Subject: Palletizing robot for heavy layers

Hello,

We build packing lines for cement, feed and brick plants. Our customers now lift whole layers, and the arms we buy are too weak or too short. We want a floor-mounted four-axis palletizing robot arm of our own, about 60 a year. It should be a middle-priced machine, neither the cheapest nor a showpiece.

It must carry 800 kg, gripper included, at a reach of 3,200 mm from its turning axis. The load has to stay level all the way. The three main axes should run at 60°/s and the tool at 125°/s. The arm turns 180° each way, the tool 360° each way. Placing should repeat within ±1 mm. It works two shifts a day, with some pallets at the edge of the reach.

The halls are dusty and get hosed down, so we need IP65. The supply is 400 V three-phase, with 8 kW on average over a cycle. One air line and one signal cable for the gripper must travel with the arm to its wrist.

Our grippers exist already. They bolt to twelve M12 threads on a 200 mm circle, around a 100 mm bore, with two 10 mm dowels 80 mm from the centre.

Lines get rebuilt, so a forklift must be able to carry the robot in one piece. Please keep it under 3,000 kg.

It will be built by a heavy-machinery maker with its own machine shop and a foundry nearby. The largest milling table is 1,250 mm square, and the foundry pours no wall thicker than 60 mm.

Please send us a design that we can discuss.

Regards,
Head of Engineering, packing lines

**Design reasoning**

**What 800 kg at 3.2 m asks**

The payload weighs 7.85 kN. At full reach it tips the turret with 7.85 × 3.2 = 25 kN m, and the arm adds its own weight. The load must stay level, so I need four driven axes: turret, lower arm, forearm and tool. The links are 270 mm from the turning axis to the shoulder, 1,250 for the lower arm, 1,425 for the forearm and 280 from wrist to tool axis. With the lower arm 85° forward and the forearm level, that makes 270 + 1,245 + 1,425 + 280 = 3,220 mm, of which the limit on the angle between the arms leaves 3,202.

**Keeping the load level**

A fifth motor at the wrist would have to hold 7.85 × 0.28 = 2.2 kN m all the time, and its mass would sit at the end of the arm. Two parallelograms do the job without a drive. A rear rod runs from the turret to a triangle on the elbow, and a top rod runs from the triangle to a horn on the wrist.

The payload's weight keeps both rods in tension. The top rod's lever is shortest with the forearm 15.5° up: 2.2 / 0.222 = 10 kN. The rear rod's is shortest with the arm 50° back: 2.2 / 0.085 = 26 kN. Both rods are ductile iron, with paired 40 mm taper roller bearings in their eyes.

**Where the forearm's drive goes**

A motor and reducer at the elbow weigh 44 + 102 = 146 kg. They would load the shoulder with another 1.8 kN m, which it can't spare, as the next section shows. So both drives sit in the turret and face each other on the shoulder line. One turns the lower arm. The other turns a crank, which moves the forearm's tail through a push rod. The forearm then feels the payload only on its own 1,425 mm, however far the lower arm leans.

The price is a large force in the push rod when the arm stretches. I limit the angle between the arms to 165°. The rod's lever is then 462 × sin 16.5° = 131 mm, and the payload alone pulls 7.85 × 1,425 / 131 = 85 kN. With the forearm and wrist I count on 100 kN. The rod is therefore cast 42CrMo4, and its paired bearings have a static rating of 244 kN. The force comes back into the arm's foot through a spherical roller bearing on the crank's hub.

**Balancing two shoulder axes**

The largest reducer I can fit in the turret's cheeks is rated at 7,000 N m. The motor gives 48 × 203.5 × 0.8 = 7,800 N m, so the reducer sets the limit.

The lower arm asks about 15.4 kN m at full reach. A counterweight that takes 9.6 of this on a 1 m lever would weigh nearly 1,000 kg and break the mass limit. I use a spring balancer instead: three nested springs in a drum on trunnions, 173 N/mm together. With the arm 85° forward they pull 52 kN on a lever of 184 mm, which is 9.6 kN m. The drive keeps 5.8 there, and just under 7 at about 57° forward.

On the forearm's side I do use weights. The crank stays parallel to the forearm, so a weight on its tail follows the load's moment through the whole travel. With 620 kg the drive holds 6.3 kN m loaded and 4.9 the other way empty. The two add up to the payload's 11.2, so neither state passes the rating. The foundry stops at 60 mm, so the weights are flame-cut plates of 50 to 200 mm, screwed and dowelled together.

**Turret and tool drives**

Axis 1 has a hollow reducer whose own bearings take 44 kN m of tilt, against an estimated 31 at rest. A pinion stage brings the ratio to 191 and leaves the centre free for cables. The payload's inertia is 800 × 3.2² = 8,200 kg m². The peak torque of 18.1 kN m would bring it to 60°/s in about half a second, and the arm's own inertia adds to that. Eight M20 anchors on a 725 mm circle hold the base. At rest the most loaded one pulls about 4 × 31 / (8 × 0.725) = 21 kN. An emergency stop with the load on its way down pulls harder, on the anchors and on the reducer's bearings, and could tear the robot loose. Both must be worked out for that stop before release, which may call for larger anchors or, if the bearings can't take it, a gentler stop.

The tool axis is vertical, so it carries no weight moment. A hollow reducer and a 2.5 kW motor give it 870 N m rated and 2,450 peak.

**Castings and the shop's limits**

At 60 a year, sand castings in packages of cores suit the hollow links, and they give me bosses, stops and cable ways in one piece. They are ductile iron. The wrist housing is aluminium A356, because its mass loads both shoulder axes. The last 20 mm of its length, which the reach needs, add about 0.7 kg. The lower arm's drive has nothing to spare for them, so the tool flange is bored to 100 mm almost through, where 44 would do for the gripper's lines, and this saves 0.8 kg.

Some castings break the foundry's 60 mm limit as drawn: the base's round wall is up to 73 mm thick, and the triangle's leg bosses are 75 mm of solid iron. Every casting must be checked for this, and thick places thinned or cored before release.

The table's diagonal is 1,768 mm. The lower arm, 1,567 long, fits across it. A one-piece forearm would measure 1,425 + 68 + 462 + 57 = 2,012 and doesn't fit. I split it 345 mm in front of the elbow into a root and a beam, with five M16 screws and two pins. The payload loads the joint with 7.85 × 1.08 = 8.5 kN m. The three upper screws sit 133 mm above the lower edge and take about 21 kN each, well under their clamping force. The beam sees about 31 MPa 500 mm from the elbow (7.85 kN × 0.925 m over 238 cm³).

Pins are turned and ground 42CrMo4. Caps are turned aluminium, covers and the connector box laser-cut sheet. Motors, reducers, bearings and seals are bought. The reducers' outsides and bolt circles are drawn to suit my castings and must be agreed with the supplier.

**Cables**

The harness enters a box behind the base, makes a loop with about a metre of free cable for the ±180°, and rises through axis 1. The wrist's branch, with the gripper's air and signal lines, runs inside the lower arm and forearm to a panel on the wrist. From there the gripper's lines can go down the hollow tool axis.

**Assembly and service**

The base, its reducer and the turret go first. The lower arm and crank are joined on the floor and hoisted between the cheeks, and the reducers and motors enter from outside. Forearm, triangle, push rod, balancer, wrist and levelling rods follow, and the weights come near the end. For the balancer, jack screws through the drum's lid hold the springs while the rod is screwed into its eye. A second socket takes a new encoder battery before the old one comes off.

**Check against the brief**

- Payload 800 kg: met at rest on the other axes, with the load's centre under the tool flange. On the lower arm it is to be tested: near 57° forward my estimate is just under 7 kN m against a rating of 7, so a few kilograms more in the links would use up the margin. The moment must be worked out again with the final masses, and any excess taken out of the links.
- Reach 3,200 mm: met, with 3,202. With 260 mm from wrist to tool axis, the 165° limit would leave 3,182, 18 too few. Opening it further would raise the push rod's force steeply. Instead the wrist housing measures 280 mm there: 3,182 + 20 = 3,202 mm, for about 8% more force in the levelling rods.
- Speeds: to be tested with the full load. The motors need 2,035 rpm for 60°/s at the shoulder and 2,830 for 125°/s at the tool, inside their 3,000 and 5,000. Lifting the full load at full speed near 57° takes about 9 kW from a 7.5 kW motor. That is a short overload, and its heating is to be tested.
- Turning ±180° and tool ±360°: met, but only the controller limits these two axes. Base and turret have tapped holes for a stop set on axis 1, which each cell must fit if it needs one. The lower arm and forearm reach their own end positions only when the other is set to suit.
- Repeatability ±1 mm: to be tested. Play in the axis 1 pinion stage accounts for 0.12 mm at full reach. Each arc minute of lost motion in its reducer can add 0.93 mm, so I need the supplier's figure.
- Two shifts: to be tested, and possible only with planned spring changes. The springs reach a nominal shear stress of about 620 MPa and must be shot-peened and pressed solid before use. I estimate two million strokes up to 62° forward, about 3,080 mm of reach, but only some 200,000 to the very end. Cells that work there must count strokes. The buyer has yet to accept these changes, and the life of reducers and roller bearings is still to be worked out.
- IP65: to be tested. Gear rooms, roller bearings, motors and box are sealed. The balancer's trunnions run in dry bushes, which alone would let dust and water in, so a greased shaft seal sits outside each bush in the drum's boss. The springs leave no room further in, so these bushes are only 20 mm long, and each carries 26 kN / (45 × 20 mm²) = 29 MPa. The hollow links are open to dust, so the cables in them are sheathed.
- Supply of 8 kW: the average is to be tested, and single lifts exceed it briefly.
- Gripper face and lines: met in size, with twelve M12 on 200 mm, a 100 mm bore, two 10 mm dowel holes 80 mm from the centre, and one air line and one signal cable to the wrist. The dowels are drawn 120° apart, which the buyer must confirm.
- Mass under 3,000 kg: not settled. The specified mass is 2,629 kg, but my sum link by link comes nearer 2,860, only 140 under the limit. The two must be reconciled, and the first robot must be weighed. The base has two fork pockets, 126 mm wide and 63 high; carrying the robot on them is to be tested, after its tipping is worked out. A common 125 mm fork has 1 mm of play there, so the pockets must be widened.
- Foundry's limit of 60 mm: not met as drawn. The thick places in the base and the triangle must be thinned or cored, and the other castings checked.
- Price: not costed.

design.py (build123d, millimetres) builds the pieces and their assembly, and ends with product, the parts list, where each made piece names the folder of its shop programs. Its other words: bodies: what moves as one, the first standing still; joins: how the copies of a body hold; joints: a tree, each at 0 in the pose drawn; stops: copies that meet at the end of a range; loops: pins that close a linkage; couples: gears, screws, belts and cables; springs: their two ends; cables: drawn only; order: each copy with the way it comes from, and how far; show: about six seconds of the product at work; stands: false if it is held, hung or bolted down; mounted: what a wall, door or bench holds; yearly: how many are made in a year; spec: the ratings, loads, sizes and flows of such a product; drives: what moves each axis; tools: tool points with their payload; unit: two parts of one bought reducer or screw. Part 1 of 5:

FILE: design.py
"""Four-axis palletizing robot, 800 kg, 3200 mm. The arm reaches toward -x; the levelling rods are on the -y side."""
import cmath
import functools
import math
from collections import namedtuple

from build123d import *


# ---------------------------------------------------------------- axes and links
SHOULDER_X, SHOULDER_Z = -270, 930
LOWER_ARM, FOREARM, WRIST_OFFSET, FLANGE_DROP = 1250, 1425, 280, 297
CRANK_PIN = (462, 12)          # crank and forearm tail: the drive parallelogram
REAR_LEG = (300, 141)          # turret lug and the triangle's rear leg: the lower levelling parallelogram
FRONT_LEG = (-450, 355)        # the triangle's front leg and the wrist horn: the upper levelling parallelogram
# The balancer's dead centre is with the arm 10 degrees forward
BALANCER_PIN = (180, -41)      # on the lower arm's foot
TRUNNION = (620, -30)          # from axis 2
BALANCER_Y, PUSH_Y, TOP_ROD_Y, REAR_ROD_Y = -180, 88, -168, -378
MIRROR_Y = 32                  # the two shoulder drives are mirror images about this plane
BALANCER_SPAN = math.dist(TRUNNION, BALANCER_PIN)
BALANCER_TILT = math.degrees(math.atan2(TRUNNION[1] - BALANCER_PIN[1], TRUNNION[0] - BALANCER_PIN[0]))
AXIS_2_RANGE, AXIS_3_RANGE, ARMS_APART = (-85, 50), (-113, 15.5), (41, 165)   # the controller's limits; the last is the angle between the two arms
OVERRUN = 1.5                  # the buffers meet so many degrees past each limit

# ---------------------------------------------------------------- foundry and machine shop
DRAFT, STOCK, GROUND_STOCK, LEAD_IN = 1.2, 3, 0.4, 0.8
CLAMP_HOLE = 7                 # take the screws of the router's table
BACK_SPOT = 26                 # under the heads of M16 screws that sit on a casting
PITCH = {3: 0.5, 4: 0.7, 5: 0.8, 6: 1, 8: 1.25, 10: 1.5, 12: 1.75, 16: 2, 20: 2.5}
CLEAR = {3: 3.4, 4: 4.5, 5: 5.5, 6: 6.6, 8: 9, 10: 11, 12: 13.5, 16: 17.5, 20: 22}
PRESS, SEAT_FIT, FIT = 0.07, 0.02, 0.02   # caps, rings and tubes over their seats; N7 seats under their bearings; m6 on pins
BOND, CAP_GAP = 0.1, 0.3   # the bonded eye caps slip in by hand, so that no press force goes through the rollers, and end short of the cup

# ---------------------------------------------------------------- pivots
ROD_BEARING = (40, 68, 38)     # matched pair of 32008 tapered roller bearings
ROD_SEAL = (48, 62, 8)
PUSH_BEARING = (50, 85, 52)    # matched pair of 33110: C 147 kN and C0 244 kN, for 100 kN at full reach
PUSH_SEAL = (60, 75, 8)
MAIN_BEARING = (60, 100, 30)   # 33112: C 117 kN and C0 170 kN, for 95 kN at the elbow and 86 kN in the triangle
MAIN_SEAL = (70, 100, 10)
MAIN_SHIM = (48, 60, 1)        # DIN 988; the pack under each retainer is made up to the measured gap, for 0.05 of preload on each pair
HUB_BEARING = (120, 180, 46)   # 23024-2CS, a sealed spherical roller bearing: the push rod's force comes back to the arm through it
HUB_FLANGE, HUB_STEP, HUB_PCD = (172, 12), (130, 2), 150   # on its journal: diameter and length
HUB_FLOAT, HUB_SLIDE = 1.5, 0.03   # its outer ring slides in the arm, so that the two reducers alone locate arm and crank
EYE_BEARING = (40, 68, 38)     # NNF 5008, sealed and greased for life: C0 116 kN, for 53 kN from the balancer
BUSH, BUSH_PLAY = (45, 50, 30), 0.06   # PTFE-lined wrapped bush, ISO 3547, which runs dry on an f7 journal
WIPER = (45, 55, 7)
TRUNNION_BUSH, TRUNNION_SEAL = 20, (50, 65, 8)   # length of the drum's side bushes, and the seal outside each, which runs on the thicker part of the pin
DOWEL, WEIGHT_DOWEL, GAUGE_HOLE = (10, 24), (16, 100), (8, 10)   # diameter and length; gauge holes take the mastering gauge that sets each axis to zero
DIAMOND_D, DIAMOND_LAND, DIAMOND_ANGLE = 9.96, 1, 30   # a locating pin for the dowel's holes: its diameter, the width of its two lands and the slope of its four flats
BUFFER = (40, 12)
EYE_WIDTH, EYE_LIP, EYE_R, EYE_GAP = 56, 9, 56, 4
Eye = namedtuple("Eye", "bearing seal width")
ROD_END, PUSH_END = Eye(ROD_BEARING, ROD_SEAL, EYE_WIDTH), Eye(PUSH_BEARING, PUSH_SEAL, PUSH_BEARING[2] + 2 * EYE_LIP)
BOSS_LENGTH, BOSS_POCKET, BOSS_SPOT = 72, 16, 2
FORK_WIDTH, FORK_EAR, FORK_POCKET, FORK_HEAD = 124, 24, 8, 68
RETAINER_D, RETAINER_T = 54, 8
MAIN_SEAT, MAIN_SHOULDER, MAIN_RETAINER_T, MAIN_RETAINER_PCD = 42, 88, 10, 36
PIN_FLANGE_D, PIN_FLANGE_T, PIN_FLANGE_PCD = 108, 12, 90
ELBOW_HUB, ELBOW_EAR, WRIST_HUB, WRIST_EAR = 118, 172, 75, 120   # half widths
TRIANGLE_BACK, TRIANGLE_FACE, WRIST_BOSS_Y = -176, -276, -135

Motor = namedtuple("Motor", "flange plate body length cap spigot pcd screw shaft shaft_length key")
BIG_MOTOR = Motor(220, 20, 210, 240, 60, 200, 235, 12, 35, 50, 10)   # the 220 servo frame: spigot 200, 4 x M12 on 235
WRIST_MOTOR = Motor(130, 12, 124, 160, 36, 110, 145, 8, 19, 40, 6)   # the 130 servo frame: spigot 110, 4 x M8 on 145
SHAFT_SHOULDER = 6             # from the flange: 2 proud of the spigot, so that a gear turns clear of the end shield
BASE_TOP, DECK_UNDER, DECK_TOP, MOTOR_PAD = 160, 355, 400, 425
A1_CASE_D, A1_BODY_D, A1_CASE_PCD, A1_CARRIER_D, A1_CARRIER_PCD, A1_PILOT = 543, 480, 496, 400, 320, 160   # the case's flange lies under the skirt
A1_MODULE, A1_PINION, A1_GEAR, A1_RATIO = 3, 22, 98, 42.83
A1_CENTRES = A1_MODULE * (A1_PINION + A1_GEAR) / 2
A1_MOTOR_ANGLE = 56.25
A1_CASE_ANGLES = [A1_MOTOR_ANGLE + 30 + 20 * k for k in range(16)]   # no screws beside the pinion
A1_CARRIER_DOWEL, A1_DRAIN, A1_DRAIN_Z, A1_GAUGE = (-125, 0), (0, 164), 140, (315, 89)
A1_STOP_PCD, A1_STOP_HOLES = 660, [(275, -89), (275, 89)]   # for the dogs and the post of the stop set, which a cell fits to limit axis 1
A1_GEAR_Z, A1_GEAR_WIDTH, A1_GEAR_BORE, A1_GEAR_PCD, A1_TUBE, A1_SEAL = 375, 27, 104, 126, (80, 90), (90, 110, 12)
OUTPUT_Y, CHEEK_IN, CASE_SEAT, CASE_BACK, CHEEK_OUT, PLATE_FACE = -165, -222, -268, -314, -332, -352
A2_OUTPUT_D, A2_OUTPUT_PCD, A2_PILOT, A2_BODY_D, A2_FLANGE_D, A2_CASE_PCD, A2_RATIO = 260, 200, 120, 330, 395, 362, 203.52
A2_OUTPUT_SCREWS = 18          # 35 kN m by friction, the reducer's emergency stop
A2_OUTPUT_DOWEL, A2_CASE_DOWEL, A2_GAUGE_ANGLE = 76, A2_CASE_PCD / 2, 45   # dowels, straight above the axis
PLATE_D, PLATE_SPIGOT, PLATE_PCD, A2_REAR_PILOT = 390, 400, 340, 290
WRIST_UNDER, WRIST_DECK, A4_CASE_LOW, A4_OUTPUT = -200, -142, -256, -264   # under the wrist pivot
GEAR_DOME, WRIST_FLOOR = MOTOR_PAD - 1, WRIST_DECK - 2
A4_CASE_D, A4_CASE_PCD, A4_CARRIER_D, A4_CARRIER_PCD, A4_RATIO = 246, 218, 190, 136, 36.75
A4_MODULE, A4_PINION, A4_GEAR = 2, 20, 74
A4_CENTRES = A4_MODULE * (A4_PINION + A4_GEAR) / 2
A4_CASE_ANGLES = [110 + 32 * k for k in range(11)]   # with a gap for the pinion
A4_GEAR_Z, A4_GEAR_WIDTH, A4_GEAR_BORE, A4_GEAR_PCD, A4_TUBE, A4_SEAL = -182, 18, 50, 68, (35, 40), (40, 52, 7)
FLANGE_D, FLANGE_BORE, TOOL_PCD, TOOL_DOWEL_R = 226, 100, 200, 80      # tool face: 12 x M12 on 200, bore 100, two dowels 10
FLANGE_DOWEL_ANGLE, A4_GAUGE_ANGLE, A4_DRAIN_Z = 150, 105, -246
FLANGE_FLAT, FLANGE_FLAT_HIGH, FLANGE_FLAT_ANGLE = 110, 22, 255       # the zero mark on the rim

# ---------------------------------------------------------------- outlines: (u, v, corner radius), or a circle that the outline wraps
EYE = "eye"
BASE_HALF, BASE_PLATE, BASE_DRUM_R, POCKET_HALF, POCKET_TOP = 362, 35, 256, 146, 120
BASE_EDGE = [(BASE_HALF, 275, 15), (332, 220, 15), (332, 112, 15), (BASE_HALF + 4, 75, 15)]
ANCHORS = [(280, 230), (245, 268)]
BOX_HALF, BOX_FRONT, BOX_STEP, BOX_BACK, BOX_LOW, BOX_HIGH, BOX_TOP, BOX_SHEET = 130, 366, 461, 496, 30, 300, 338, 3
BOX_FLANGE, BOX_LIP, BOX_BEND, PANEL_SHEET, GASKET, GASKET_GAP = 30, 14, 3, 4, 2.5, 1.6   # the gaskets are closed-cell sponge rubber, and washers in them set the gap
EARTH_SCREW, CLINCH_HOLE = (-88, 78), 8.7
BOX_SCREWS = [*[(y, z) for y in (-88, 88) for z in (52, 104)], EARTH_SCREW]
PANEL_SCREWS = [(y, z) for y in (-110, 110) for z in (50, 165, 280)]
SKIRT_R, SKIRT_LOW, SKIRT_TOP, NECK_R, CHEEK_R = 372, 362, 388, 334, 233
TURRET_NEAR, TURRET_FAR, TURRET_WALL = -318, 335, 24
TURRET_SIDE = [(-150, 345, 50), (125, 345, 50), (105, 700, 120), (-60, 900, 50), (-470, 900, 50), (-470, 765, 120)]
TURRET_ROOM = [(-165, DECK_TOP, 20), (200, DECK_TOP, 0), (200, 1200, 0), (-560, 1200, 0), (-560, 742, 0), (-424, 742, 0)]
FRONT_KNEE = [(-500, 730, 0), (-430, 730, 0), (-390, 770, 0), (-470, 840, 0), (-500, 840, 0)]   # the turret's front wall runs up into both cheeks
FOOT_R, FOOT_HALF, ARM_WALL = 227, 194, 13
ARM_SIDE = [(0, 0, FOOT_R, EYE), (22, 275, 150), (16, 420, 60), (-8, 458, 50), (14, 510, 80), (14, 700, 80), (-14, 773, 70), (12, 835, 80), (30, 1150, 60),
            (0, LOWER_ARM, 90, EYE), (-128, 1200, 200), (-178, 1030, 420), (-168, 640, 900), (-152, 235, 260)]
ARM_ROOM = [(0, 0, FOOT_R - 15, EYE), (8, 268, 150), (-24, 458, 100), (-28, 773, 100), (10, 1140, 0), (-100, 1140, 0), (-154, 810, 50), (-154, 640, 900), (-138, 230, 260)]
ARM_WAIST = [(FOOT_HALF, -260, 0), (FOOT_HALF, 190, 500), (156, 480, 1200), (156, 800, 1200), (ELBOW_EAR, 1060, 900), (ELBOW_EAR, 1380, 0)]   # half width, height
ARM_RECESS = [(-200, 735, 0), (-162, 796, 0), (-162, 826, 0), (-84, 1114, 8), (120, 1058, 0), (120, 1400, 0), (-200, 1400, 0)]
ARM_FORK = [(98, 760, 20), (106, 830, 200), (ELBOW_HUB + 4, 1050, 400), (ELBOW_HUB + 4, 1400, 0)]
FOOT_NOTCH = [(100, -170, 20), (100, -45, 35), (50, -25, 25), (50, 112, 45)]
CRANK_HUB_R, CRANK_NEAR, CRANK_FAR, TAIL_NEAR, TAIL_FAR = 215, PUSH_Y - FORK_WIDTH // 2, 274, 55, 118
CRANK_SIDE = [(290, -66, 30), (900, -66, 20), (900, 118, 15), (690, 130, 300), (560, 122, 200), (290, 35, 30)]
CRANK_WEB = [(120, -168, 10), (290, -105, 300), (520, -64, 300), (740, -64, 20), (740, 128, 20), (520, 122, 200), (212, 76.5, 60), (120, 160, 10)]   # it flares into the hub
CRANK_KNEE = [(220, 203, 0), (250, 196, 40), (292, 146, 0), (310, 146, 0), (310, 203, 0)]   # in plan, between the web and the fork
CRANK_TAIL = [(850, -130, 20), (1040, -130, 20), (1040, 146, 20), (926, 146, 20), (850, 10, 20)]
WEIGHT_PADS = [(973, -62, 60), (982, 88, 52)]   # four screws and two dowels hold both weights to the crank's tail
WEIGHT_SCREWS, WEIGHT_DOWELS = [(945, -95), (945, -30), (960, 66), (960, 110)], [(1005, -62), (1008, 88)]
# The weights are solid, 620 kg in all, and take nearly half of the payload off axis 3. The foundry pours no wall over 60, so they are flame-cut plates, screwed together and with square edges
WEIGHT_PLATES = {"near": 80, "wing": 50, "far": 150, "back": 200}
WEIGHT_LOW, WEIGHT_TOP, WING_X, WING_TIP = -130, 338, 1012, -328
WEIGHT_BACK, WEIGHT_FOOT = 1200, -190   # the far plates, behind and under the near ones
NEAR_WEIGHT = [(905, WEIGHT_LOW, 8), (1040, WEIGHT_LOW, 8), (1040, 322, 12), (991, 322, 60), (819, 278, 8), (819, 142, 6), (905, 134, 6)]
FAR_RIM = [(909, WEIGHT_FOOT, 10), (WEIGHT_BACK - 60, WEIGHT_FOOT, 30), (WEIGHT_BACK, WEIGHT_FOOT + 60, 30), (WEIGHT_BACK, 240, 40), (1040, WEIGHT_TOP, 14), (960, WEIGHT_TOP, 80), (765, 298, 10)]
FAR_WEIGHT, BACK_WEIGHT = [*FAR_RIM, (765, 153, 10), (909, 153, 10)], [*FAR_RIM, (765, WEIGHT_LOW, 10)]
WING_SCREWS, BACK_SCREWS, BACK_DOWELS = [(WING_X, z) for z in (-106, 10, 170, 280)], [(830, 230), (1130, 190), (1130, -90)], [(900, 240), (1130, 50)]
ROOT_HALF, ROOT_FRONT, ROOT_WALL, ROOT_FLOOR, BEAM_HALF, BEAM_AXIS_Z, BEAM_BORE = 88, -345, 28, 26, 75, 101, 46
ROOT_SIDE = [(ROOT_FRONT - STOCK, 8, 8), (-190, 14, 120), (-100, -10, 60), (120, 2, 100), (300, -12, 10), (300, 105, 10), (-60, 198, 300), (ROOT_FRONT - STOCK, 198, 10)]
TAIL_SIDE = [(210, -6, 10), (*CRANK_PIN, 57, EYE), (210, 125, 10)]
BEAM_SIDE = [(-FOREARM, 0, 68, EYE), (-1150, -30, 900), (-520, 36, 900), (ROOT_FRONT + STOCK, 39, 3), (ROOT_FRONT + STOCK, 164, 3), (-500, 163, 900), (-1305, 82, 300)]
BEAM_ROOM = [(-1345, -42, 15), (-1150, -17, 900), (-520, 49, 900), (-390, 51, 15), (-390, 151, 15), (-500, 150, 900), (-1345, 62, 15)]
PAD_POCKET, PAD_POCKET_HALF = [(-1030, 2, 0), (-846, -19, 15), (-780, 40, 0), (-1030, 40, 0)], 18   # the stop pad is cored out from the inside
BEAM_SCREWS = [(-56, 143), (0, 143), (56, 143), (-56, 80), (56, 80)]
BEAM_DOWELS, DRIVER_WAY = [(-52, 111), (52, 111)], 28
ROOT_WINDOW, ROOT_COVER_SCREWS = (-235, 101, 130, 124), [(-235 + x, 101 + z) for x in (-77, 77) for z in (-62, 62)]
HORN_Y = TOP_ROD_Y + EYE_WIDTH // 2 + EYE_GAP + BOSS_LENGTH
WRIST_SIDE = [(-412, -186, 30), (-118, -188, 30), (0, -138, 30), (0, 0, 77, EYE), (-92, 76, 60), (-338, 275, 120), (-385, 345, 30), (-492, 315, 30), (-457, 235, 120), (-463, 115, 70), (-408, 8, 90)]
WRIST_LEAN = [(-WRIST_EAR, -260, 0), (150, -260, 0), (150, 450, 0), (-134, 450, 0), (-134, 300, 60), (-WRIST_EAR, 240, 200)]   # the horn leans toward the top rod
WRIST_ROOM = [(-384, WRIST_FLOOR, 15), (-105, WRIST_FLOOR, 15), (-50, -200, 0), (150, -200, 0), (150, 450, 0), (-425, 450, 0), (-433, 235, 100), (-439, 122, 50), (-384, 15, 100)]
TRIANGLE_WEB = [(0, 0, 50, EYE), (100, 22, 40), (178, 58, 10), (178, 205, 10), (55, 245, 100), (*FRONT_LEG, 42, EYE)]
TRIANGLE_RIM = [(-395, 322, 5), (55, 205, 100), (178, 160, 5), (178, 208, 5), (55, 249, 100), (-395, 370, 5)]
TRIANGLE_RIB = [(-452, 300, 5), (-55, -32, 5), (-48, -2, 5), (-407, 299, 5)]
TRIANGLE_PANEL = [(-362, 280, 8), (-172, 137, 25), (-155, 114, 25), (-116, 98, 25), (-102, 74, 25), (-78, 60, 20), (-54, 24, 5), (54, 18, 5), (100, 27, 40), (172, 61, 8), (172, 185, 5), (55, 228, 100), (-362, 340, 5)]
PUSH_ROD = [(0, 0, EYE_R, EYE), (164, 270, 150), (164, 975, 150), (0, LOWER_ARM, EYE_R, EYE), (62, 945, 100), (62, 288, 100)]
PUSH_SHANK, TOP_SHANK, REAR_SHANK = 36, 40, 44
DRUM_R, DRUM_WALL, DRUM_FRONT, DRUM_NOSE, DRUM_BACK, DRUM_BOSS = 150, 12, -280, -345, 205, 160
DRUM_LID_PCD, PISTON_SEAT, PISTON_T, GUIDE_END, ROD_EYE_NECK, ROD_THREAD = 268, 174, 22, -254, 82, 20
# Three nested springs with ground ends, wound in turn right and left; they are shot-peened and pressed solid before use, as suspension springs are
SPRINGS = {"outer": (245, 29, 7.5), "inner": (181, 22, 10.75), "core": (131, 16, 15.5)}   # outside, wire, active coils
SPRING_FREE, SPRING_SEAT = {"outer": 610, "inner": 630, "core": 640}, {"outer": -290, "inner": -304, "core": -312}
PISTON_STEP, SPRING_STEP = 6, {"outer": 2, "inner": 1, "core": 0}   # each spring sits on its own step of the piston, counted from the front
BUSH_PROUD, BUSH_END = 1.5, 150   # the trunnion bushes are pressed in to a gauge, which sets the side play; they end so far from the drum's middle plane
BRACKET_IN, BRACKET_OUT, TRUNNION_FLANGE, TRUNNION_PCD = 163, 200, 88, 69   # from the drum's middle plane
CLAMP_POST, TURRET_CLAMP, ROOT_CLAMP = 60, -120, -200   # cable clamps: height, and place on each link
WRIST_CLAMP, LOOM_CLAMP, LOOM_Z, BASE_CEILING = (-225, -30), 125, 72, BASE_TOP - 36
MOTOR_CLAMPS = {1: (110, -55), 2: (-30, -125), 3: (-95, 105)}
LOOM_LOOP = [((52, -62), 255), ((-20, -128), 180), ((-70, -124), 172), ((-131, -61), 90), ((-70, 0), 0)]   # places and headings under the base
# The harness: diameter, and place in the tube of axis 1
LANES = {"power 1": (14, 26, 8), "encoder 1": (8, 16, 24), "power 2": (14, 2, -27), "encoder 2": (8, 19, -19), "power 3": (14, -18, 20), "encoder 3": (8, -2, 28),
         "power 4": (10, -20, -12), "encoder 4": (8, -22, 2), "user": (9, -5, 7), "air": (10, -5, -7)}
DUCT_SPOTS = {name: (-1.6 * dy, 76 - 0.7 * dx) for name, (_, dx, dy) in LANES.items()}
BOARD_SIZE, BOARD_HOLES = (70, 50, 1.6), [(x, y) for x in (-30, 30) for y in (-20, 20)]

XP, XM, YP, YM, ZP, ZM = (1, 0, 0), (-1, 0, 0), (0, 1, 0), (0, -1, 0), (0, 0, 1), (0, 0, -1)
PLANES = {"x": (Plane.YZ, 1), "y": (Plane.XZ, -1), "z": (Plane.XY, 1)}


# ---------------------------------------------------------------- modelling helpers
def contour(nodes):
    """A face inside the nodes, which run counter-clockwise: rounded corners, and eyes joined by tangents."""
    if len(nodes) == 1:
        return Face(Wire.make_circle(nodes[0][2], Plane(origin=nodes[0][:2])))
    spots = [complex(*n[:2]) for n in nodes]
    wraps = [n[2] if len(n) > 3 else 0 for n in nodes]
    steps = [(spots[(k + 1) % len(nodes)] - spots[k], wraps[k] - wraps[(k + 1) % len(nodes)]) for k in range(len(nodes))]
    ways = [d / abs(d) * cmath.exp(1j * math.asin(dr / abs(d))) for d, dr in steps]
    ends = []
    for k, node in enumerate(nodes):
        into, out = ways[k - 1], ways[k]
        cut = node[2] * math.tan(abs(cmath.phase(out / into)) / 2)
        ends.append((spots[k] - 1j * into * wraps[k], spots[k] - 1j * out * wraps[k]) if wraps[k] else (spots[k] - into * cut, spots[k] + out * cut))
    xy, edges = lambda c: (c.real, c.imag), []
    for k, (start, end) in enumerate(ends):
        if abs(end - start) > 1e-6:
            edges.append(Edge.make_tangent_arc(xy(start), xy(ways[k - 1]), xy(end)))
        edges.append(Edge.make_line(xy(end), xy(ends[(k + 1) % len(ends)][0])))
    return Face(Wire(edges))


def slab(nodes, a, b, edge=0, parting=None, axis="y"):
    """The outline drawn from a to b along the axis, with draft from the parting, and rounded edges (one radius, or one for each end)."""
    plane, sign = PLANES[axis]
    radii = edge if isinstance(edge, tuple) else (edge, edge)
    widest = a if parting is None else min(max(parting, min(a, b)), max(a, b))
    with BuildPart() as solid:
        for end in (a, b):
            if end != widest:
                half = extrude(contour(nodes), amount=abs(end - widest), dir=ZP, taper=0 if parting is None else DRAFT, mode=Mode.PRIVATE)
                add(Pos(0, 0, sign * widest) * (half if sign * (end - widest) > 0 else half.mirror(Plane.XY)))
        for end, radius in zip((a, b), radii):
            if radius:
                fillet(solid.edges().filter_by_position(Axis.Z, sign * end - 0.01, sign * end + 0.01), radius)
    return plane.location * solid.part


def disc(u, v, r, a, b, edge=0, parting=None, axis="y"):
    return slab([(u, v, r)], a, b, edge, parting, axis)


def oblong(u0, u1, v0, v1, r=0):
    return [(u0, v0, r), (u1, v0, r), (u1, v1, r), (u0, v1, r)]


def both_sides(half, less=0):
    """A whole outline from its right half."""
    return [(u - less, v, r) for u, v, r in half] + [(less - u, v, r) for u, v, r in reversed(half)]


def turned(profile):
    """A solid of revolution about z from (radius, z) corners."""
    with BuildPart() as solid:
        with BuildSketch(Plane.XZ):
            with BuildLine():
                Polyline(*profile, close=True)
            make_face()
        revolve(axis=Axis.Z)
    return solid.part


def ring(bore, outside, length, z=0):
    return turned([(bore / 2, z), (outside / 2, z), (outside / 2, z + length), (bore / 2, z + length)])


def facing(at, way, clock=None):
    """A place whose z points along way."""
    return Location(Plane(origin=tuple(at), x_dir=clock or (YP if abs(way[0]) > 0.5 else XP), z_dir=tuple(way)))


def circle(pcd, count, start=0, centre=(0, 0)):
    """Points of a bolt circle; count is a number or a list of angles."""
    angles = count if isinstance(count, list) else [start + 360 * k / count for k in range(count)]
    return [(centre[0] + pcd / 2 * math.cos(math.radians(a)), centre[1] + pcd / 2 * math.sin(math.radians(a))) for a in angles]


def polar(r, angle, centre=(0, 0)):
    return circle(2 * r, [angle], 0, centre)[0]


def heading(angle):
    """A direction in the plane of the arms, counted from +x toward +z."""
    u, v = polar(1, angle)
    return (u, 0, v)


class Stop(namedtuple("Stop", "spot angle y")):
    """A flat in the plane of the arms, and the way that it faces."""

    def turned(self, by):
        c = complex(*self.spot) * cmath.exp(1j * math.radians(by))
        return Stop((c.real, c.imag), self.angle + by, self.y)

    def opposite(self):
        """The flat across the buffer."""
        return Stop(polar(BUFFER[1], self.angle, self.spot), self.angle + 180, self.y)

    def corner(self, aside, back=0, centre=(0, 0)):
        u, v = polar(aside, self.angle + 90, polar(-back, self.angle, self.spot))
        return (u + centre[0], v + centre[1], 0)

    def place(self, centre=(0, 0)):
        return facing((self.spot[0] + centre[0], self.y, self.spot[1] + centre[1]), heading(self.angle), YP)

    def thread(self, centre=(0, 0)):
        return Cut("tap", tuple(self.place(centre).position), heading(self.angle + 180), 8, 13)


def far(y):
    """The same place on the axis 3 side."""
    return 2 * MIRROR_Y - y


# A machined feature, from its mouth along way. Kinds: face, spot and bore (milled), seat (milled and honed), honed (drilled and honed),
# ground (a face), flat (flat-bottomed drill), back (spot-faced from behind, through a pilot), drill, pilot and clamp (drilled first), ream, tap (depth of thread), tap through, sunk (countersunk for screw d).
Cut = namedtuple("Cut", "kind at way d depth")


def along_y(kind, spot, mouth, floor, d):
    return Cut(kind, (spot[0], mouth, spot[1]), YP if floor > mouth else YM, d, abs(floor - mouth))


def along_z(kind, spot, mouth, floor, d):
    return Cut(kind, (*spot, mouth), ZP if floor > mouth else ZM, d, abs(floor - mouth))


def along_x(kind, spot, mouth, floor, d):
    return Cut(kind, (mouth, *spot), XP if floor > mouth else XM, d, abs(floor - mouth))


def gauge_hole(r, y, centre=(0, 0)):
    """In a rim about axis 2; the gauge bridges one in the turret and one in the link."""
    u, v = polar(r, A2_GAUGE_ANGLE, centre)
    return Cut("ream", (u, y, v), heading(A2_GAUGE_ANGLE + 180), *GAUGE_HOLE)


def rim_hole(r, z, centre=(0, 0)):
    """The gauge hole in a rim about axis 4."""
    return Cut("ream", (*polar(r, A4_GAUGE_ANGLE, centre), z), (*polar(-1, A4_GAUGE_ANGLE), 0), *GAUGE_HOLE)


def dowel_hole(along, spot, face, inward):
    return along("ream", spot, face, face + inward * (DOWEL[1] / 2 + 1), DOWEL[0])


def grease_way(spot, y, angle, outside, bore):
    """Radial, into the room between two bearings; a flush plug shuts it."""
    u, v = polar(outside, angle, spot)
    return Cut("tap through", (u, y, v), heading(angle + 180), 6, outside - bore / 2 + 1)


def tap_drill(d):
    """Diameter of the drill, and how far it goes past a blind thread."""
    return round(d - PITCH[d] + 0.001, 1) if d != 12 else 10.2, 3 * PITCH[d]


def ream_drill(d):
    return d - (0.2 if d <= 13 else 0.5)


@functools.cache
def cutter(kind, d, depth):
    r, point = d / 2, lambda r: r / math.tan(math.radians(59))
    if kind == "tap":
        core, past = tap_drill(d)
        return turned([(0, 0), (r, 0), (r, depth), (core / 2, depth), (core / 2, depth + past), (0, depth + past + point(core / 2))])
    if kind == "sunk":
        head, r = 1.12 * d, CLEAR[d] / 2
        return turned([(0, 0), (head, 0), (r, head - r), (r, depth), (0, depth)])
    if kind in ("drill", "pilot", "clamp"):
        return turned([(0, 0), (r, 0), (r, depth), (0, depth + point(r))])
    if kind == "ream":
        pilot = ream_drill(d) / 2
        return turned([(0, 0), (r, 0), (r, depth + 0.5), (pilot, depth + 0.5), (0, depth + 0.5 + point(pilot))])
    if kind in ("seat", "honed"):
        floor = [(r - 0.25, depth), (0, depth + point(r - 0.25))] if kind == "honed" else [(0, depth)]
        return turned([(0, 0), (r + LEAD_IN, 0), (r, LEAD_IN), (r, depth), *floor])
    return ring(0, d, depth)


def cutters(cuts):
    return [facing(c.at, c.way) * cutter(c.kind, c.d, c.depth) for c in cuts]


def machined(blank, cuts):
    with BuildPart() as piece:
        add(blank)
        add(cutters([c for c in cuts if c.kind in ("face", "bore", "seat", "honed")]), mode=Mode.SUBTRACT)
        add(cutters([c for c in cuts if c.kind not in ("face", "bore", "seat", "honed")]), mode=Mode.SUBTRACT)
    return piece.part


def faced(spot, y, out, d):
    """The stock taken off a boss whose face at y looks toward out (1 or -1)."""
    return along_y("face", spot, y + out * (STOCK + 1), y, d)


def eye_cuts(spot, out, eye):
    """A rod's eye, open toward out: bearing seat, and the seal's bore in the lip behind it."""
    mouth, back = out * eye.width / 2, -out * eye.width / 2
    lip = back + out * EYE_LIP
    return [faced(spot, mouth, out, 2 * EYE_R + 8), along_y("seat", spot, mouth, lip, eye.bearing[1] - SEAT_FIT), along_y("bore", spot, lip, back + 0.9 * out, eye.seal[1])]


def boss_cuts(spot, face, out, d, pad="spot"):
    """A boss that holds a rod pin: pocket for head and cap, bore, and the spacer's spot face."""
    back = face - out * BOSS_LENGTH
    return [faced(spot, face, out, d), along_y("seat", spot, face, face - out * BOSS_POCKET, ROD_BEARING[1]),
            along_y("honed", spot, face - out * BOSS_POCKET, back - out * (BOSS_SPOT + 0.5), ROD_BEARING[0]), along_y(pad, spot, back - out * (BOSS_SPOT + STOCK), back - out * BOSS_SPOT, 52)]


def boss_pad(spot, face, out, stock=2):
    """The raised seat of a rod spacer, with its stock."""
    back = face - out * BOSS_LENGTH
    return disc(*spot, 24, back + out * 2, back - out * (BOSS_SPOT + stock), 0, back + out * 2)


def fork_cuts(spot):
    """The two ears that hold a push rod pin."""
    ears = [(PUSH_Y - FORK_WIDTH / 2, 1), (PUSH_Y + FORK_WIDTH / 2, -1)]
    return [c for face, inward in ears for c in (along_y("bore", spot, face - inward, face + inward * FORK_POCKET, FORK_HEAD + 2),
                                                 along_y("seat", spot, face + inward * FORK_POCKET, face + inward * (FORK_EAR + 0.5), PUSH_SEAL[0]))]


def hub_cuts(spot, near, away, d):
    """A hub for two main bearings, with a shoulder between them."""
    return [faced(spot, near, -1, d), faced(spot, away, 1, d), *[along_y("seat", spot, a, b, MAIN_BEARING[1] - SEAT_FIT) for a, b in ((near, near + MAIN_SEAT), (away, away - MAIN_SEAT))]]


def ear_cuts(spot, near, inner, away):
    """The two ears that hold a main pin, whose flange is screwed to the far one."""
    return [along_y("bore", spot, away + 1, away - STOCK, PIN_FLANGE_D + 2), along_y("seat", spot, away - STOCK, inner - 2, MAIN_SEAL[0]), along_y("seat", spot, near, 2 - inner, MAIN_SEAL[0]),
            *[along_y("tap", p, away - STOCK, away - STOCK - 18, 8) for p in circle(PIN_FLANGE_PCD, 4, 45, spot)]]


# ================================================================ castings: a body, less its cored rooms, less its cuts
def cast_piece(body, rooms, cuts):
    with BuildPart() as piece:
        add(body)
        for room in rooms:
            add(room, mode=Mode.SUBTRACT)
    return machined(piece.part, cuts)


# ---------------------------------------------------------------- base
DUCT_FACE = BOX_FRONT - GASKET_GAP
BASE_JOINT = (DUCT_FACE, DUCT_FACE + STOCK + 1, -115, 115)   # the milled flank: x from, x to, y from, y to


def base_body():
    edge = [(u, -v, r) for u, v, r in BASE_EDGE] + BASE_EDGE[::-1]
    plate = [(BASE_HALF, -BASE_HALF, 28), (BASE_HALF, BASE_HALF, 28), (-BASE_HALF, BASE_HALF, 28), *[(-u, -v, r) for u, v, r in edge], (-BASE_HALF, -BASE_HALF, 28)]
    with BuildPart() as base:
        add(slab(plate, 8, BASE_PLATE, (0, 4), 8, "z"))
        with Locations(*[(x, y) for x in (-290, 290) for y in (-285, 285)]):
            add(slab(oblong(-40, 40, -72, 72, 24), -STOCK, 9, 0, 8, "z"))                       # feet
        with Locations(*[(x, y) for x in (-250, 250) for y in (-285, 285)]):
            add(slab(oblong(-36, 40, -70, 70, 24), -STOCK, 9, 0, 8, "z"))
        add(disc(0, 0, 326, 30, BASE_PLATE + 3, (0, 2), 8, "z"))
        add(disc(0, 0, BASE_DRUM_R + 2, 30, BASE_TOP + STOCK, (0, 8), 8, "z"))
        add(slab(oblong(-POCKET_HALF, POCKET_HALF, 1 - BASE_HALF, BASE_HALF - 1, 9), 9, POCKET_TOP, (0, 8), 8, "z"))   # fork pockets
        add(slab(oblong(200, DUCT_FACE + STOCK, -108, 108, 7), 8, POCKET_TOP + 2, 0, 8, "z"))  # cable duct
        for side in (-1, 1):
            add(slab([(-305, 32, 0), (-200, 32, 0), (-200, 122, 0), (-230, 122, 6)], side * 114, side * 136, 0, side * 125))   # gussets
            add(slab([(100, 32, 0), (205, 32, 0), (100, 122, 0)] if side > 0 else [(-205, 32, 0), (-100, 32, 0), (-100, 122, 0)], 338, 358, 0, 348, "x"))
    return base.part


def base_rooms():
    windows = [slab(oblong(*sorted((side * 222, side * 348)), 44, 107, 10), -170, 170, axis="x") for side in (-1, 1)]
    wells = [slab(oblong(-124, 124, *sorted((side * 250, side * 342)), 12), -20, 60, axis="z") for side in (-1, 1)]
    return [disc(0, 0, 185, -20, BASE_CEILING, (0, 20), axis="z"), disc(0, 0, 60, 100, 200, axis="z"),
            slab(oblong(-70, 70, 46, 106, 14), 150, 400, axis="x"), *windows, *wells]


BASE_CUTS = [
    *[along_z("face", (x, y), -STOCK - 1, 0, 200) for x in (-272, 272) for y in (-285, 285)],
    along_z("face", (0, 0), BASE_TOP + STOCK + 1, BASE_TOP, 2 * BASE_DRUM_R + 10), along_z("seat", (0, 0), BASE_TOP, BASE_TOP - 10, A1_PILOT),
    *[along_z("tap through", p, BASE_TOP, BASE_TOP - 37, 16) for p in circle(A1_CARRIER_PCD, 12, 15)],
    *[along_z("drill", (sx * x, sy * y), BASE_PLATE + 4, -1, CLEAR[20]) for x, y in ANCHORS for sx in (-1, 1) for sy in (-1, 1)],
    *[along_x("tap", p, DUCT_FACE, DUCT_FACE - 18, 8) for p in BOX_SCREWS], dowel_hole(along_z, A1_CARRIER_DOWEL, BASE_TOP, -1),
    *[along_z("tap", p, POCKET_TOP + 2, POCKET_TOP - 28, 16) for p in A1_STOP_HOLES], along_z("ream", A1_GAUGE, POCKET_TOP + 2, POCKET_TOP - 8, GAUGE_HOLE[0]),
    along_z("tap", (LOOM_CLAMP, 0), BASE_CEILING, BASE_CEILING + 13, 8), along_z("drill", (320, -285), BASE_PLATE + 1, BASE_PLATE - 20, 16),   # the floor plate's locating pin is drilled through here on site
    along_y("tap", (A1_DRAIN[0], A1_DRAIN_Z), BASE_DRUM_R, BASE_DRUM_R - 16, 10), along_y("drill", (A1_DRAIN[0], A1_DRAIN_Z), BASE_DRUM_R - 16, A1_DRAIN[1] - 4, 8),   # grease outlet of axis 1
    along_z("drill", A1_DRAIN, BASE_TOP, A1_DRAIN_Z, 6),
    *[along_z("clamp", (-300, 0), BASE_PLATE + 4, 7, CLAMP_HOLE), along_z("clamp", (315, 160), BASE_PLATE + 4, 7, CLAMP_HOLE)]]


def make_base():
    return cast_piece(base_body(), [*base_rooms(), slab(oblong(*BASE_JOINT), 0, 130, axis="z")], BASE_CUTS)


# ---------------------------------------------------------------- turret
AXIS_2 = (SHOULDER_X, SHOULDER_Z)
ROD_LUG = (SHOULDER_X + REAR_LEG[0], SHOULDER_Z + REAR_LEG[1])
ROD_LUG_Y = REAR_ROD_Y - EYE_WIDTH // 2 - EYE_GAP - BOSS_LENGTH
PIVOT = (SHOULDER_X + TRUNNION[0], SHOULDER_Z + TRUNNION[1])
MOTOR_1 = circle(2 * A1_CENTRES, [A1_MOTOR_ANGLE])[0]
CASE_SCREWS, CASE_DOWEL = circle(A1_CASE_PCD, A1_CASE_ANGLES), polar(A1_CASE_PCD / 2, A1_MOTOR_ANGLE + 180)
CABLE_PORTS = {"near": (-88, 675), "far": (-175, 590)}
# A web stands under the far trunnion, in the plane of its pull, with a window for the leads of the axis 1 motor
TRUNNION_WEB = [(130, DECK_TOP - 5, 0), (335, DECK_TOP - 5, 0), (335, 560, 300), (395, 750, 0), (255, 750, 0), (185, 600, 200), (160, 450, 60), (130, GEAR_DOME - 2, 0)]
WEB_Y, WEB_WINDOW = (-42, -12), (255, 545, 30)
# A web and a gusset take the near trunnion's pull from the cradle straight into the cheek: from the side and from above
CRADLE_WEB = [(-70, 820, 0), (-15, 820, 0), (-15, 918, 0), (-60, 965, 0)]
CRADLE_GUSSET, CRADLE_ROOF = [(-30, -350, 0), (70, -350, 0), (-10, -298, 0), (-30, -298, 0)], 865
# A rib through the far wall holds the back of its cheek against the crank's couple: from the side and from behind
FAR_RIB = [(-46, SKIRT_TOP - 3, 0), (-16, SKIRT_TOP - 3, 0), (-70, 830, 0), (-100, 830, 0)]
FAR_RIB_DEPTH = [(195, SKIRT_TOP - 5, 0), (364, SKIRT_TOP - 5, 0), (390, 600, 0), (390, 840, 0), (TURRET_FAR - 10, 840, 0), (TURRET_FAR - 10, 690, 0), (240, 425, 60), (195, DECK_TOP, 0)]
# Stops, from axis 2: a flat on the turret, and the flat of the link's dog that meets it across a buffer
GUARD_TOP, STOP_HALF = [(-492, 1008), (-590, 950)], BUFFER[0] / 2 + 2
ARM_FORWARD_STOP = Stop(((GUARD_TOP[0][0] + GUARD_TOP[1][0]) / 2 - SHOULDER_X, (GUARD_TOP[0][1] + GUARD_TOP[1][1]) / 2 - SHOULDER_Z),
                        math.degrees(math.atan2(GUARD_TOP[0][1] - GUARD_TOP[1][1], GUARD_TOP[0][0] - GUARD_TOP[1][0])) + 90, 232)
ARM_BACK_STOP, CRANK_UP_STOP, CRANK_DOWN_STOP = Stop(polar(268, 255), 345, -64), Stop((-20, 310), 0, 303), Stop(polar(310, -56), 34, 289)
ARM_FORWARD_DOG, ARM_BACK_DOG = ARM_FORWARD_STOP.opposite().turned(AXIS_2_RANGE[0] - OVERRUN), ARM_BACK_STOP.opposite().turned(AXIS_2_RANGE[1] + OVERRUN)
CRANK_UP_DOG, CRANK_DOWN_DOG = CRANK_UP_STOP.opposite().turned(AXIS_3_RANGE[0] - OVERRUN), CRANK_DOWN_STOP.opposite().turned(AXIS_3_RANGE[1] + OVERRUN)
# Between the arms: the crank's web meets the arm's far dog when they fold, and the root's underside the arm's back when they stretch (from the elbow)
FOLD_DOG = Stop((285, 87), 98, 226).opposite().turned(90 - ARMS_APART[0] + OVERRUN)
STRETCH_DOG = Stop((230, -6), 265.5, -30).opposite().turned(90 - ARMS_APART[1] - OVERRUN)

def turret_body():
    """With its open room already taken out: the mould is a package of cores."""
    (x0, z0, _), (x1, z1, _) = TURRET_SIDE[-1], TURRET_SIDE[0]
    with BuildPart() as neck:   # the round neck blends into the overhanging front
        add(slab([(x0, z0, 0), (3 * x1 - 2 * x0, 3 * z1 - 2 * z0, 0), (3 * x1 - 2 * x0, z0, 0)], -600, 600))
        add(disc(0, 0, NECK_R, -600, 610, axis="z"))
        fillet(neck.edges().filter_by(GeomType.ELLIPSE), 70)
    with BuildPart() as shell:
        add(slab(TURRET_SIDE, TURRET_NEAR, TURRET_FAR, 40))
        add(disc(0, 0, NECK_R, SKIRT_TOP - 5, 610, axis="z") & slab(oblong(-400, -60, -296, 310), 0, 700, axis="z"))
        add(neck.part & slab(oblong(-420, -60, TURRET_NEAR + 40, TURRET_FAR - 40), SKIRT_TOP - 5, 680, axis="z"))
        add(Solid.make_box(900, 900, 100, Plane(origin=(-450, -450, SKIRT_TOP - 105))), mode=Mode.SUBTRACT)
        knees = [slab(FRONT_KNEE, TURRET_NEAR, CHEEK_IN - 6), slab(FRONT_KNEE, FOOT_HALF + 6, TURRET_FAR)]
        add(slab(TURRET_ROOM, TURRET_NEAR + TURRET_WALL, TURRET_FAR - TURRET_WALL) - knees, mode=Mode.SUBTRACT)
        add(disc(0, 0, NECK_R - TURRET_WALL, DECK_TOP, 660, axis="z") & slab(oblong(-400, 0, -270, 285), 0, 700, axis="z"), mode=Mode.SUBTRACT)
    with BuildPart() as cradle:   # carries the rod lug and both trunnions
        add(slab([(-470, 950, 0), (-470, 815, 90), (-345, 640, 150), (20, 640, 110), (20, 950, 0)], -35, 440, axis="x"))
        add(slab([(-35, -472, 15), (112, -472, 40), (255, BALANCER_Y - BRACKET_OUT, 60), (440, BALANCER_Y - BRACKET_OUT, 0), (440, 30, 0), (255, 30, 0), (255, -298, 25), (-35, -298, 0)], 600, 960, axis="z"), mode=Mode.INTERSECT)
        add(slab([(-40, 630, 0), (290, 630, 150), (405, 735, 110), (PIVOT[0] + 70, PIVOT[1], 0), (PIVOT[0], 945, 0), (200, 945, 12), (175, 890, 15), (112, 905, 0), (-40, 925, 0)], -500, 40), mode=Mode.INTERSECT)
        for floor, corner, x0, x1 in ((672, 150, -10, 255), (695, 95, 250, 460)):
            add(slab(oblong(BALANCER_Y - BRACKET_IN, BALANCER_Y + BRACKET_IN, floor, 1300, corner), x0, x1, axis="x"), mode=Mode.SUBTRACT)
        add(slab([(-438, CRADLE_ROOF, 10), (-438, 822, 40), (-345, 692, 10), (-290, 692, 0), (-290, CRADLE_ROOF, 0)], -12, 240, axis="x")
            & slab([(-12, -280, 0), (-12, -440, 15), (105, -440, 15), (228, -360, 10), (228, -280, 0)], 600, 960, axis="z"), mode=Mode.SUBTRACT)   # cored from the inside
        add(slab([(-8, 862, 6), (100, 858, 6), (100, 900, 6), (-8, 900, 6)], -480, -455), mode=Mode.SUBTRACT)
    with BuildPart() as turret:
        add(disc(0, 0, SKIRT_R, SKIRT_LOW, SKIRT_TOP, 4, axis="z"))
        add(disc(0, 0, 342, SKIRT_TOP - 1, DECK_TOP - 2, (0, 5), axis="z") & slab(oblong(-400, 400, -308, 325), 0, 700, axis="z"))
        add(disc(0, 0, 294, DECK_UNDER - 8, DECK_TOP + 2, axis="z"))
        add(disc(0, 0, 180, DECK_TOP, GEAR_DOME, (0, 8), axis="z"))                       # over the gears
        add(Pos(*MOTOR_1) * Rot(0, 0, A1_MOTOR_ANGLE) * (slab(oblong(-108, 108, -108, 108), DECK_TOP - 5, MOTOR_PAD + STOCK, axis="z") & disc(0, 0, 138, 0, 500, axis="z")))
        add(shell.part)
        add(disc(*AXIS_2, CHEEK_R, CHEEK_OUT, CHEEK_IN, 5))
        add(disc(*AXIS_2, CHEEK_R, far(CHEEK_IN), far(CHEEK_OUT), 5))
        add(disc(*AXIS_2, 258, 309, TURRET_FAR + 2, 4))
        add(slab([(-440, 745, 10), (-400, 760, 0), (-490, 862, 0), (-514, 842, 10)], FOOT_HALF + 6, 315))   # the guard lug stands on it
        add(slab([(-585, 852, 12), (-492, 822, 0), (*GUARD_TOP[0], 0), (*GUARD_TOP[1], 12)], 215, 250, 0))   # guard lug in front of the crank's hub
        add(slab([(-530, 836, 0), (-494, 824, 0), (-494, 900, 0), (-530, 900, 0)], 245, 315))
        add(slab([(-385, 1150, 0), (-290, 1150, 0), (-290, 1275, 10), (-342, 1275, 10), (-385, 1220, 10)], CRANK_UP_STOP.y - BUFFER[0] / 2, TURRET_FAR, 0))   # stop lug
        for stop, back, y0, y1 in ((ARM_BACK_STOP, 70, ARM_BACK_STOP.y - 26, ARM_BACK_STOP.y + 26), (CRANK_DOWN_STOP, 45, CRANK_DOWN_STOP.y - STOP_HALF, TURRET_FAR - 4)):
            add(slab([stop.corner(a, b, AXIS_2) for a, b in ((-26, 0), (26, 0), (26, back), (-26, back / 2 if stop is ARM_BACK_STOP else back))], y0, y1))
        add(cradle.part)
        add([slab(CRADLE_WEB, CHEEK_OUT + 6, TURRET_NEAR + TURRET_WALL), slab(CRADLE_GUSSET, CRADLE_ROOF, 910, axis="z")])
        add(slab(TRUNNION_WEB, *WEB_Y) - disc(*WEB_WINDOW, -60, 0))
        add(slab(FAR_RIB, 180, 400) & slab(FAR_RIB_DEPTH, -120, 0, axis="x"))
        for x in (-32, 58):
            add(slab([(-300, 392, 0), (-300, 745, 0), (-392, 745, 0), (-316, 392, 0)], x - 9, x + 9, axis="x"))   # ribs under the lug
        add(slab([(-32, 890, 8), (118, 890, 8), (*ROD_LUG, 50, EYE)], ROD_LUG_Y + 6, ROD_LUG_Y + BOSS_LENGTH, 4))
        add(disc(*ROD_LUG, 52, ROD_LUG_Y - STOCK, ROD_LUG_Y + BOSS_LENGTH - 1))
        add(boss_pad(ROD_LUG, ROD_LUG_Y, -1, GROUND_STOCK))
        add(slab([(-8, 925, 8), (88, 925, 8), (70, 992, 8), (0, 992, 8)], ROD_LUG_Y - 5, ROD_LUG_Y + 24), mode=Mode.SUBTRACT)
        add(slab(oblong(45, 89, 745, 885, 21), -494, -385, (4, 0)))                              # lashing boss
        for side in (-1, 1):
            add(disc(*PIVOT, 72, BALANCER_Y + side * BRACKET_IN, BALANCER_Y + side * (BRACKET_OUT + STOCK)))
        add(slab(oblong(-292, -262, 1154, 1170, 3), -326, -304), mode=Mode.SUBTRACT)              # zero mark
    return turret.part


def turret_rooms():
    return [disc(*AXIS_2, FOOT_R + 8, CHEEK_IN + 1.5, FOOT_HALF + 5), disc(*AXIS_2, CRANK_HUB_R + 6, FOOT_HALF, far(CHEEK_IN) - 0.5),
            *[disc(*AXIS_2, PLATE_SPIGOT / 2 + 1.5, y(CHEEK_OUT - 5), y(CASE_SEAT - 8)) for y in (float, far)], disc(0, 0, 205, 300, DECK_UNDER + 3, axis="z"),
            disc(0, 0, 158, 300, 408, (0, 5), axis="z"), disc(*MOTOR_1, 41, DECK_UNDER + 7, 440, axis="z"), disc(0, 0, 47, 400, 440, axis="z"),
            disc(*CABLE_PORTS["near"], 24, -340, -280), disc(*CABLE_PORTS["far"], 24, 300, 350),
            disc(*ROD_LUG, 15, ROD_LUG_Y - 5, ROD_LUG_Y + BOSS_LENGTH + 5)]


def cheek_cuts(y):
    out = 1 if y(CHEEK_OUT) > 0 else -1
    return [along_y("bore", AXIS_2, y(CASE_SEAT - 8), y(CASE_SEAT), PLATE_SPIGOT), along_y("seat", AXIS_2, y(CASE_SEAT), y(CHEEK_IN) - out * 0.5, A2_BODY_D),
            *[along_y("tap", p, y(CASE_SEAT), y(CASE_SEAT + 30), 16) for p in circle(A2_CASE_PCD, 12, 15, AXIS_2)],
            dowel_hole(along_y, polar(A2_CASE_DOWEL, 90, AXIS_2), y(CASE_SEAT), -out), gauge_hole(CHEEK_R, y(CHEEK_IN - 13), AXIS_2)]


def bracket_cuts(side):
    face = BALANCER_Y + side * BRACKET_OUT
    return [faced(PIVOT, face, side, 152), along_y("seat", PIVOT, face, face - side * 14, TRUNNION_FLANGE + 7), along_y("honed", PIVOT, face - side * 14, BALANCER_Y + side * (BRACKET_IN - 2), BUSH[1]),
            *[along_y("tap through", p, face - side * 14, BALANCER_Y + side * (BRACKET_IN - 2), 8) for p in circle(TRUNNION_PCD, 3, 90, PIVOT)]]


GREASE_1 = [(95, -95), (-95, -95)]
TURRET_CUTS = [
    along_z("seat", (0, 0), DECK_UNDER - 8, DECK_UNDER, A1_CASE_D),
    along_z("face", MOTOR_1, MOTOR_PAD + STOCK + 1, MOTOR_PAD, 280),
    along_z("seat", (0, 0), GEAR_DOME, GEAR_DOME - A1_SEAL[2], A1_SEAL[1]), along_z("seat", MOTOR_1, MOTOR_PAD, MOTOR_PAD - 5, BIG_MOTOR.spigot),
    *cheek_cuts(lambda y: y), *cheek_cuts(far), *boss_cuts(ROD_LUG, ROD_LUG_Y, -1, 112, "ground"), *bracket_cuts(-1), *bracket_cuts(1),
    *[along_z("back", p, DECK_TOP + 3, DECK_TOP - 3, BACK_SPOT) for p in CASE_SCREWS], dowel_hole(along_z, CASE_DOWEL, DECK_UNDER, 1),
    *[along_z("pilot", p, DECK_UNDER - 9, DECK_TOP + 3, CLEAR[16]) for p in CASE_SCREWS],
    *[along_z("tap", p, MOTOR_PAD, MOTOR_PAD - 22, 12) if math.hypot(*p) > A1_CENTRES else along_z("tap through", p, MOTOR_PAD, 404, 12) for p in circle(BIG_MOTOR.pcd, 4, A1_MOTOR_ANGLE + 45, MOTOR_1)],
    *[along_z("tap through", p, GEAR_DOME, 406, 10) for p in GREASE_1], *[along_z("tap through", p, GEAR_DOME, 406, 8) for p in ((TURRET_CLAMP, 0), *MOTOR_CLAMPS.values())],
    CRANK_UP_STOP.thread(AXIS_2), CRANK_DOWN_STOP.thread(AXIS_2), along_z("ream", A1_GAUGE, DECK_TOP - 2, SKIRT_LOW - 1, GAUGE_HOLE[0]),
    *[along_z("tap", p, SKIRT_LOW, SKIRT_LOW + 16, 12) for p in circle(A1_STOP_PCD, 12)],
    *[along_y("clamp", (20, z), *ys, CLAMP_HOLE) for z in (470, 600) for ys in ((TURRET_NEAR - 1, TURRET_NEAR + 26), (TURRET_FAR + 1, TURRET_FAR - 26))],
    along_y("clamp", (-345, 1215), TURRET_FAR + 1, CRANK_UP_STOP.y - STOP_HALF, CLAMP_HOLE), along_y("clamp", (-560, 925), 251, 214, CLAMP_HOLE),
    *[along_z("clamp", p, DECK_TOP + 3, DECK_UNDER - 9, CLAMP_HOLE + 1) for p in circle(566, [15, 30, 115, 135, 160, 180, 200, 225, 310, 325])]]


def make_turret():
    return cast_piece(turret_body(), turret_rooms(), TURRET_CUTS)


# ---------------------------------------------------------------- lower arm, about axis 2
ELBOW, FOOT_FACE, FOOT_WEB = (0, LOWER_ARM), CHEEK_IN + 5, OUTPUT_Y + 32
EYE_BAY = [(82, -260, 0), (300, -260, 0), (300, 150, 0), (233, 150, 0), (150, -32, 30)]   # for the balancer rod's sweep
EAR_R, EAR_GAP, EYE_PIN_HEAD = 46, EYE_BEARING[2] + 3, (48, 6)   # the ears of the balancer's pin
EYE_PIN_D, SET_SCREW = EYE_BEARING[0] - 0.03, (10, 25)
BALANCER_EAR = [(105, -100, 0), (*BALANCER_PIN, EAR_R, EYE), (145, 30, 0)]
EYE_SCREW = (BALANCER_Y + EAR_GAP / 2 + FOOT_WEB) / 2
PUSH_SLOT = oblong(122, 280, PUSH_Y - PUSH_SHANK / 2 - 6, PUSH_Y + PUSH_SHANK / 2 + 6, 23)   # with round ends; the push rod enters the foot here at full reach
SLOT_PAD = [(70, -260, 0), (260, -260, 0), (260, 260, 0), (120, 260, 0)]   # the foot's wall is twice as thick round that slot
CRANK_BACK, CRANK_SHOULDER = FOOT_HALF + 4, FOOT_HALF + 2   # the hub bearing's journal is screwed to the shoulder, and pressed into the bore that pilots the reducer, so the two run true
HUB_Y, HUB_SCREWS = CRANK_SHOULDER - HUB_FLANGE[1] - HUB_STEP[1] - HUB_BEARING[2], circle(HUB_PCD, 8, 22.5)


def lower_arm_body():
    with BuildPart() as arm:
        add(slab(ARM_SIDE, -FOOT_HALF - 5, FOOT_HALF + 5, 0, 0))
        add(slab(both_sides(ARM_WAIST), -260, 260, axis="x"), mode=Mode.INTERSECT)
        fillet([e for e in arm.edges() if min(abs(e.position_at(t).Y) for t in (0, 0.5, 1)) > 150 and not on_one_side(e, arm.part)], 7)
        add(disc(0, 0, 212, FOOT_FACE, -FOOT_HALF + 5, (4, 0), 0))
        add(slab(BALANCER_EAR, FOOT_FACE, FOOT_WEB))
        dog = [ARM_FORWARD_DOG.corner(STOP_HALF), FOLD_DOG.corner(-STOP_HALF), FOLD_DOG.corner(STOP_HALF), (75, 335, 0), ARM_FORWARD_DOG.corner(-STOP_HALF)]
        add(slab(dog, FOOT_HALF - 4, ARM_FORWARD_DOG.y + STOP_HALF))
        add(slab([(12, 240, 0), *dog[:4], (8, 400, 0)], 145, FOOT_HALF - 2))
        add(slab([ARM_BACK_DOG.corner(a, b) for a, b in ((-52, 0), (STOP_HALF, 0), (STOP_HALF, 26), (-58, 60))], ARM_BACK_DOG.y - 24, ARM_BACK_DOG.y + 24))
        add(slab([STRETCH_DOG.corner(a, b, ELBOW) for a, b in ((-STOP_HALF, 0), (STOP_HALF, 0), (STOP_HALF, 20), (-STOP_HALF, 20))], STRETCH_DOG.y - STOP_HALF, STRETCH_DOG.y + STOP_HALF))
    return arm.part


def on_one_side(edge, solid):
    """True for a seam across a side face of the arm."""
    return all(abs(f.normal_at(edge.position_at(0.5)).Y) > 0.5 for f in solid.faces() if any(e.is_same(edge) for e in f.edges()))


def lower_arm_rooms():
    waist = slab(both_sides(ARM_WAIST, ARM_WALL + 2), -260, 260, axis="x")
    with BuildPart() as inside:
        add(slab(ARM_ROOM, -FOOT_HALF, FOOT_HALF))
        add(waist, mode=Mode.INTERSECT)
        add(slab([(-260, 1135, 0), (260, 1015, 0), (260, 1400, 0), (-260, 1400, 0)], -200, 200), mode=Mode.SUBTRACT)
        add(slab([(-200, 715, 0), (-148, 770, 0), (-148, 824, 0), (-66, 1128, 0), (-200, 1128, 0)], -200, 200), mode=Mode.SUBTRACT)
        add(disc(0, 0, 146, -220, FOOT_WEB), mode=Mode.SUBTRACT)
        add(slab([(55, -260, 0), (300, -260, 0), (300, 175, 0), (215, 175, 0), (120, 20, 0), (55, -100, 0)], -220, FOOT_WEB), mode=Mode.SUBTRACT)
        add(disc(0, 0, 112, HUB_Y - 10, 220), mode=Mode.SUBTRACT)
        add(slab(SLOT_PAD, -50, 150) - disc(0, 0, FOOT_R - 2 * ARM_WALL, -60, 160), mode=Mode.SUBTRACT)
    with BuildPart() as bay:
        add(slab(EYE_BAY, -240, BALANCER_Y + 31))
        add(slab(BALANCER_EAR, -250, -140), mode=Mode.SUBTRACT)
        add(slab(EYE_BAY, BALANCER_Y - EAR_GAP / 2, BALANCER_Y + EAR_GAP / 2))
        add(disc(*BALANCER_PIN, 54, BALANCER_Y - EAR_GAP / 2, BALANCER_Y + EAR_GAP / 2))
    hatch = slab(oblong(BALANCER_PIN[0] - 32, 280, BALANCER_PIN[1] - 32, BALANCER_PIN[1] + 32, 12), FOOT_WEB, FOOT_WEB + 98)   # the balancer's pin is drawn through here
    clip_land = slab([(-115, 1011, 1), (-105, 1008, 0), (-83, 1090, 0), (-93, 1093, 1)], 30, 80)
    return [inside.part, bay.part, hatch, (slab(ARM_RECESS, -130, 130) & slab(both_sides(ARM_FORK), -260, 260, axis="x")) - clip_land,
            slab(both_sides(FOOT_NOTCH), -260, -110, axis="x"), slab(oblong(-64, -4, -60, 40, 25), 1060, 1140, axis="z"), slab(oblong(-160, 185, -32, 32, 25), -240, -120, axis="z"),   # cable ways
            slab(PUSH_SLOT, -220, 220, axis="z"), disc(0, 0, A2_OUTPUT_D / 2 + 2, -240, OUTPUT_Y - STOCK), disc(0, 0, 78, HUB_Y - 14, 230)]
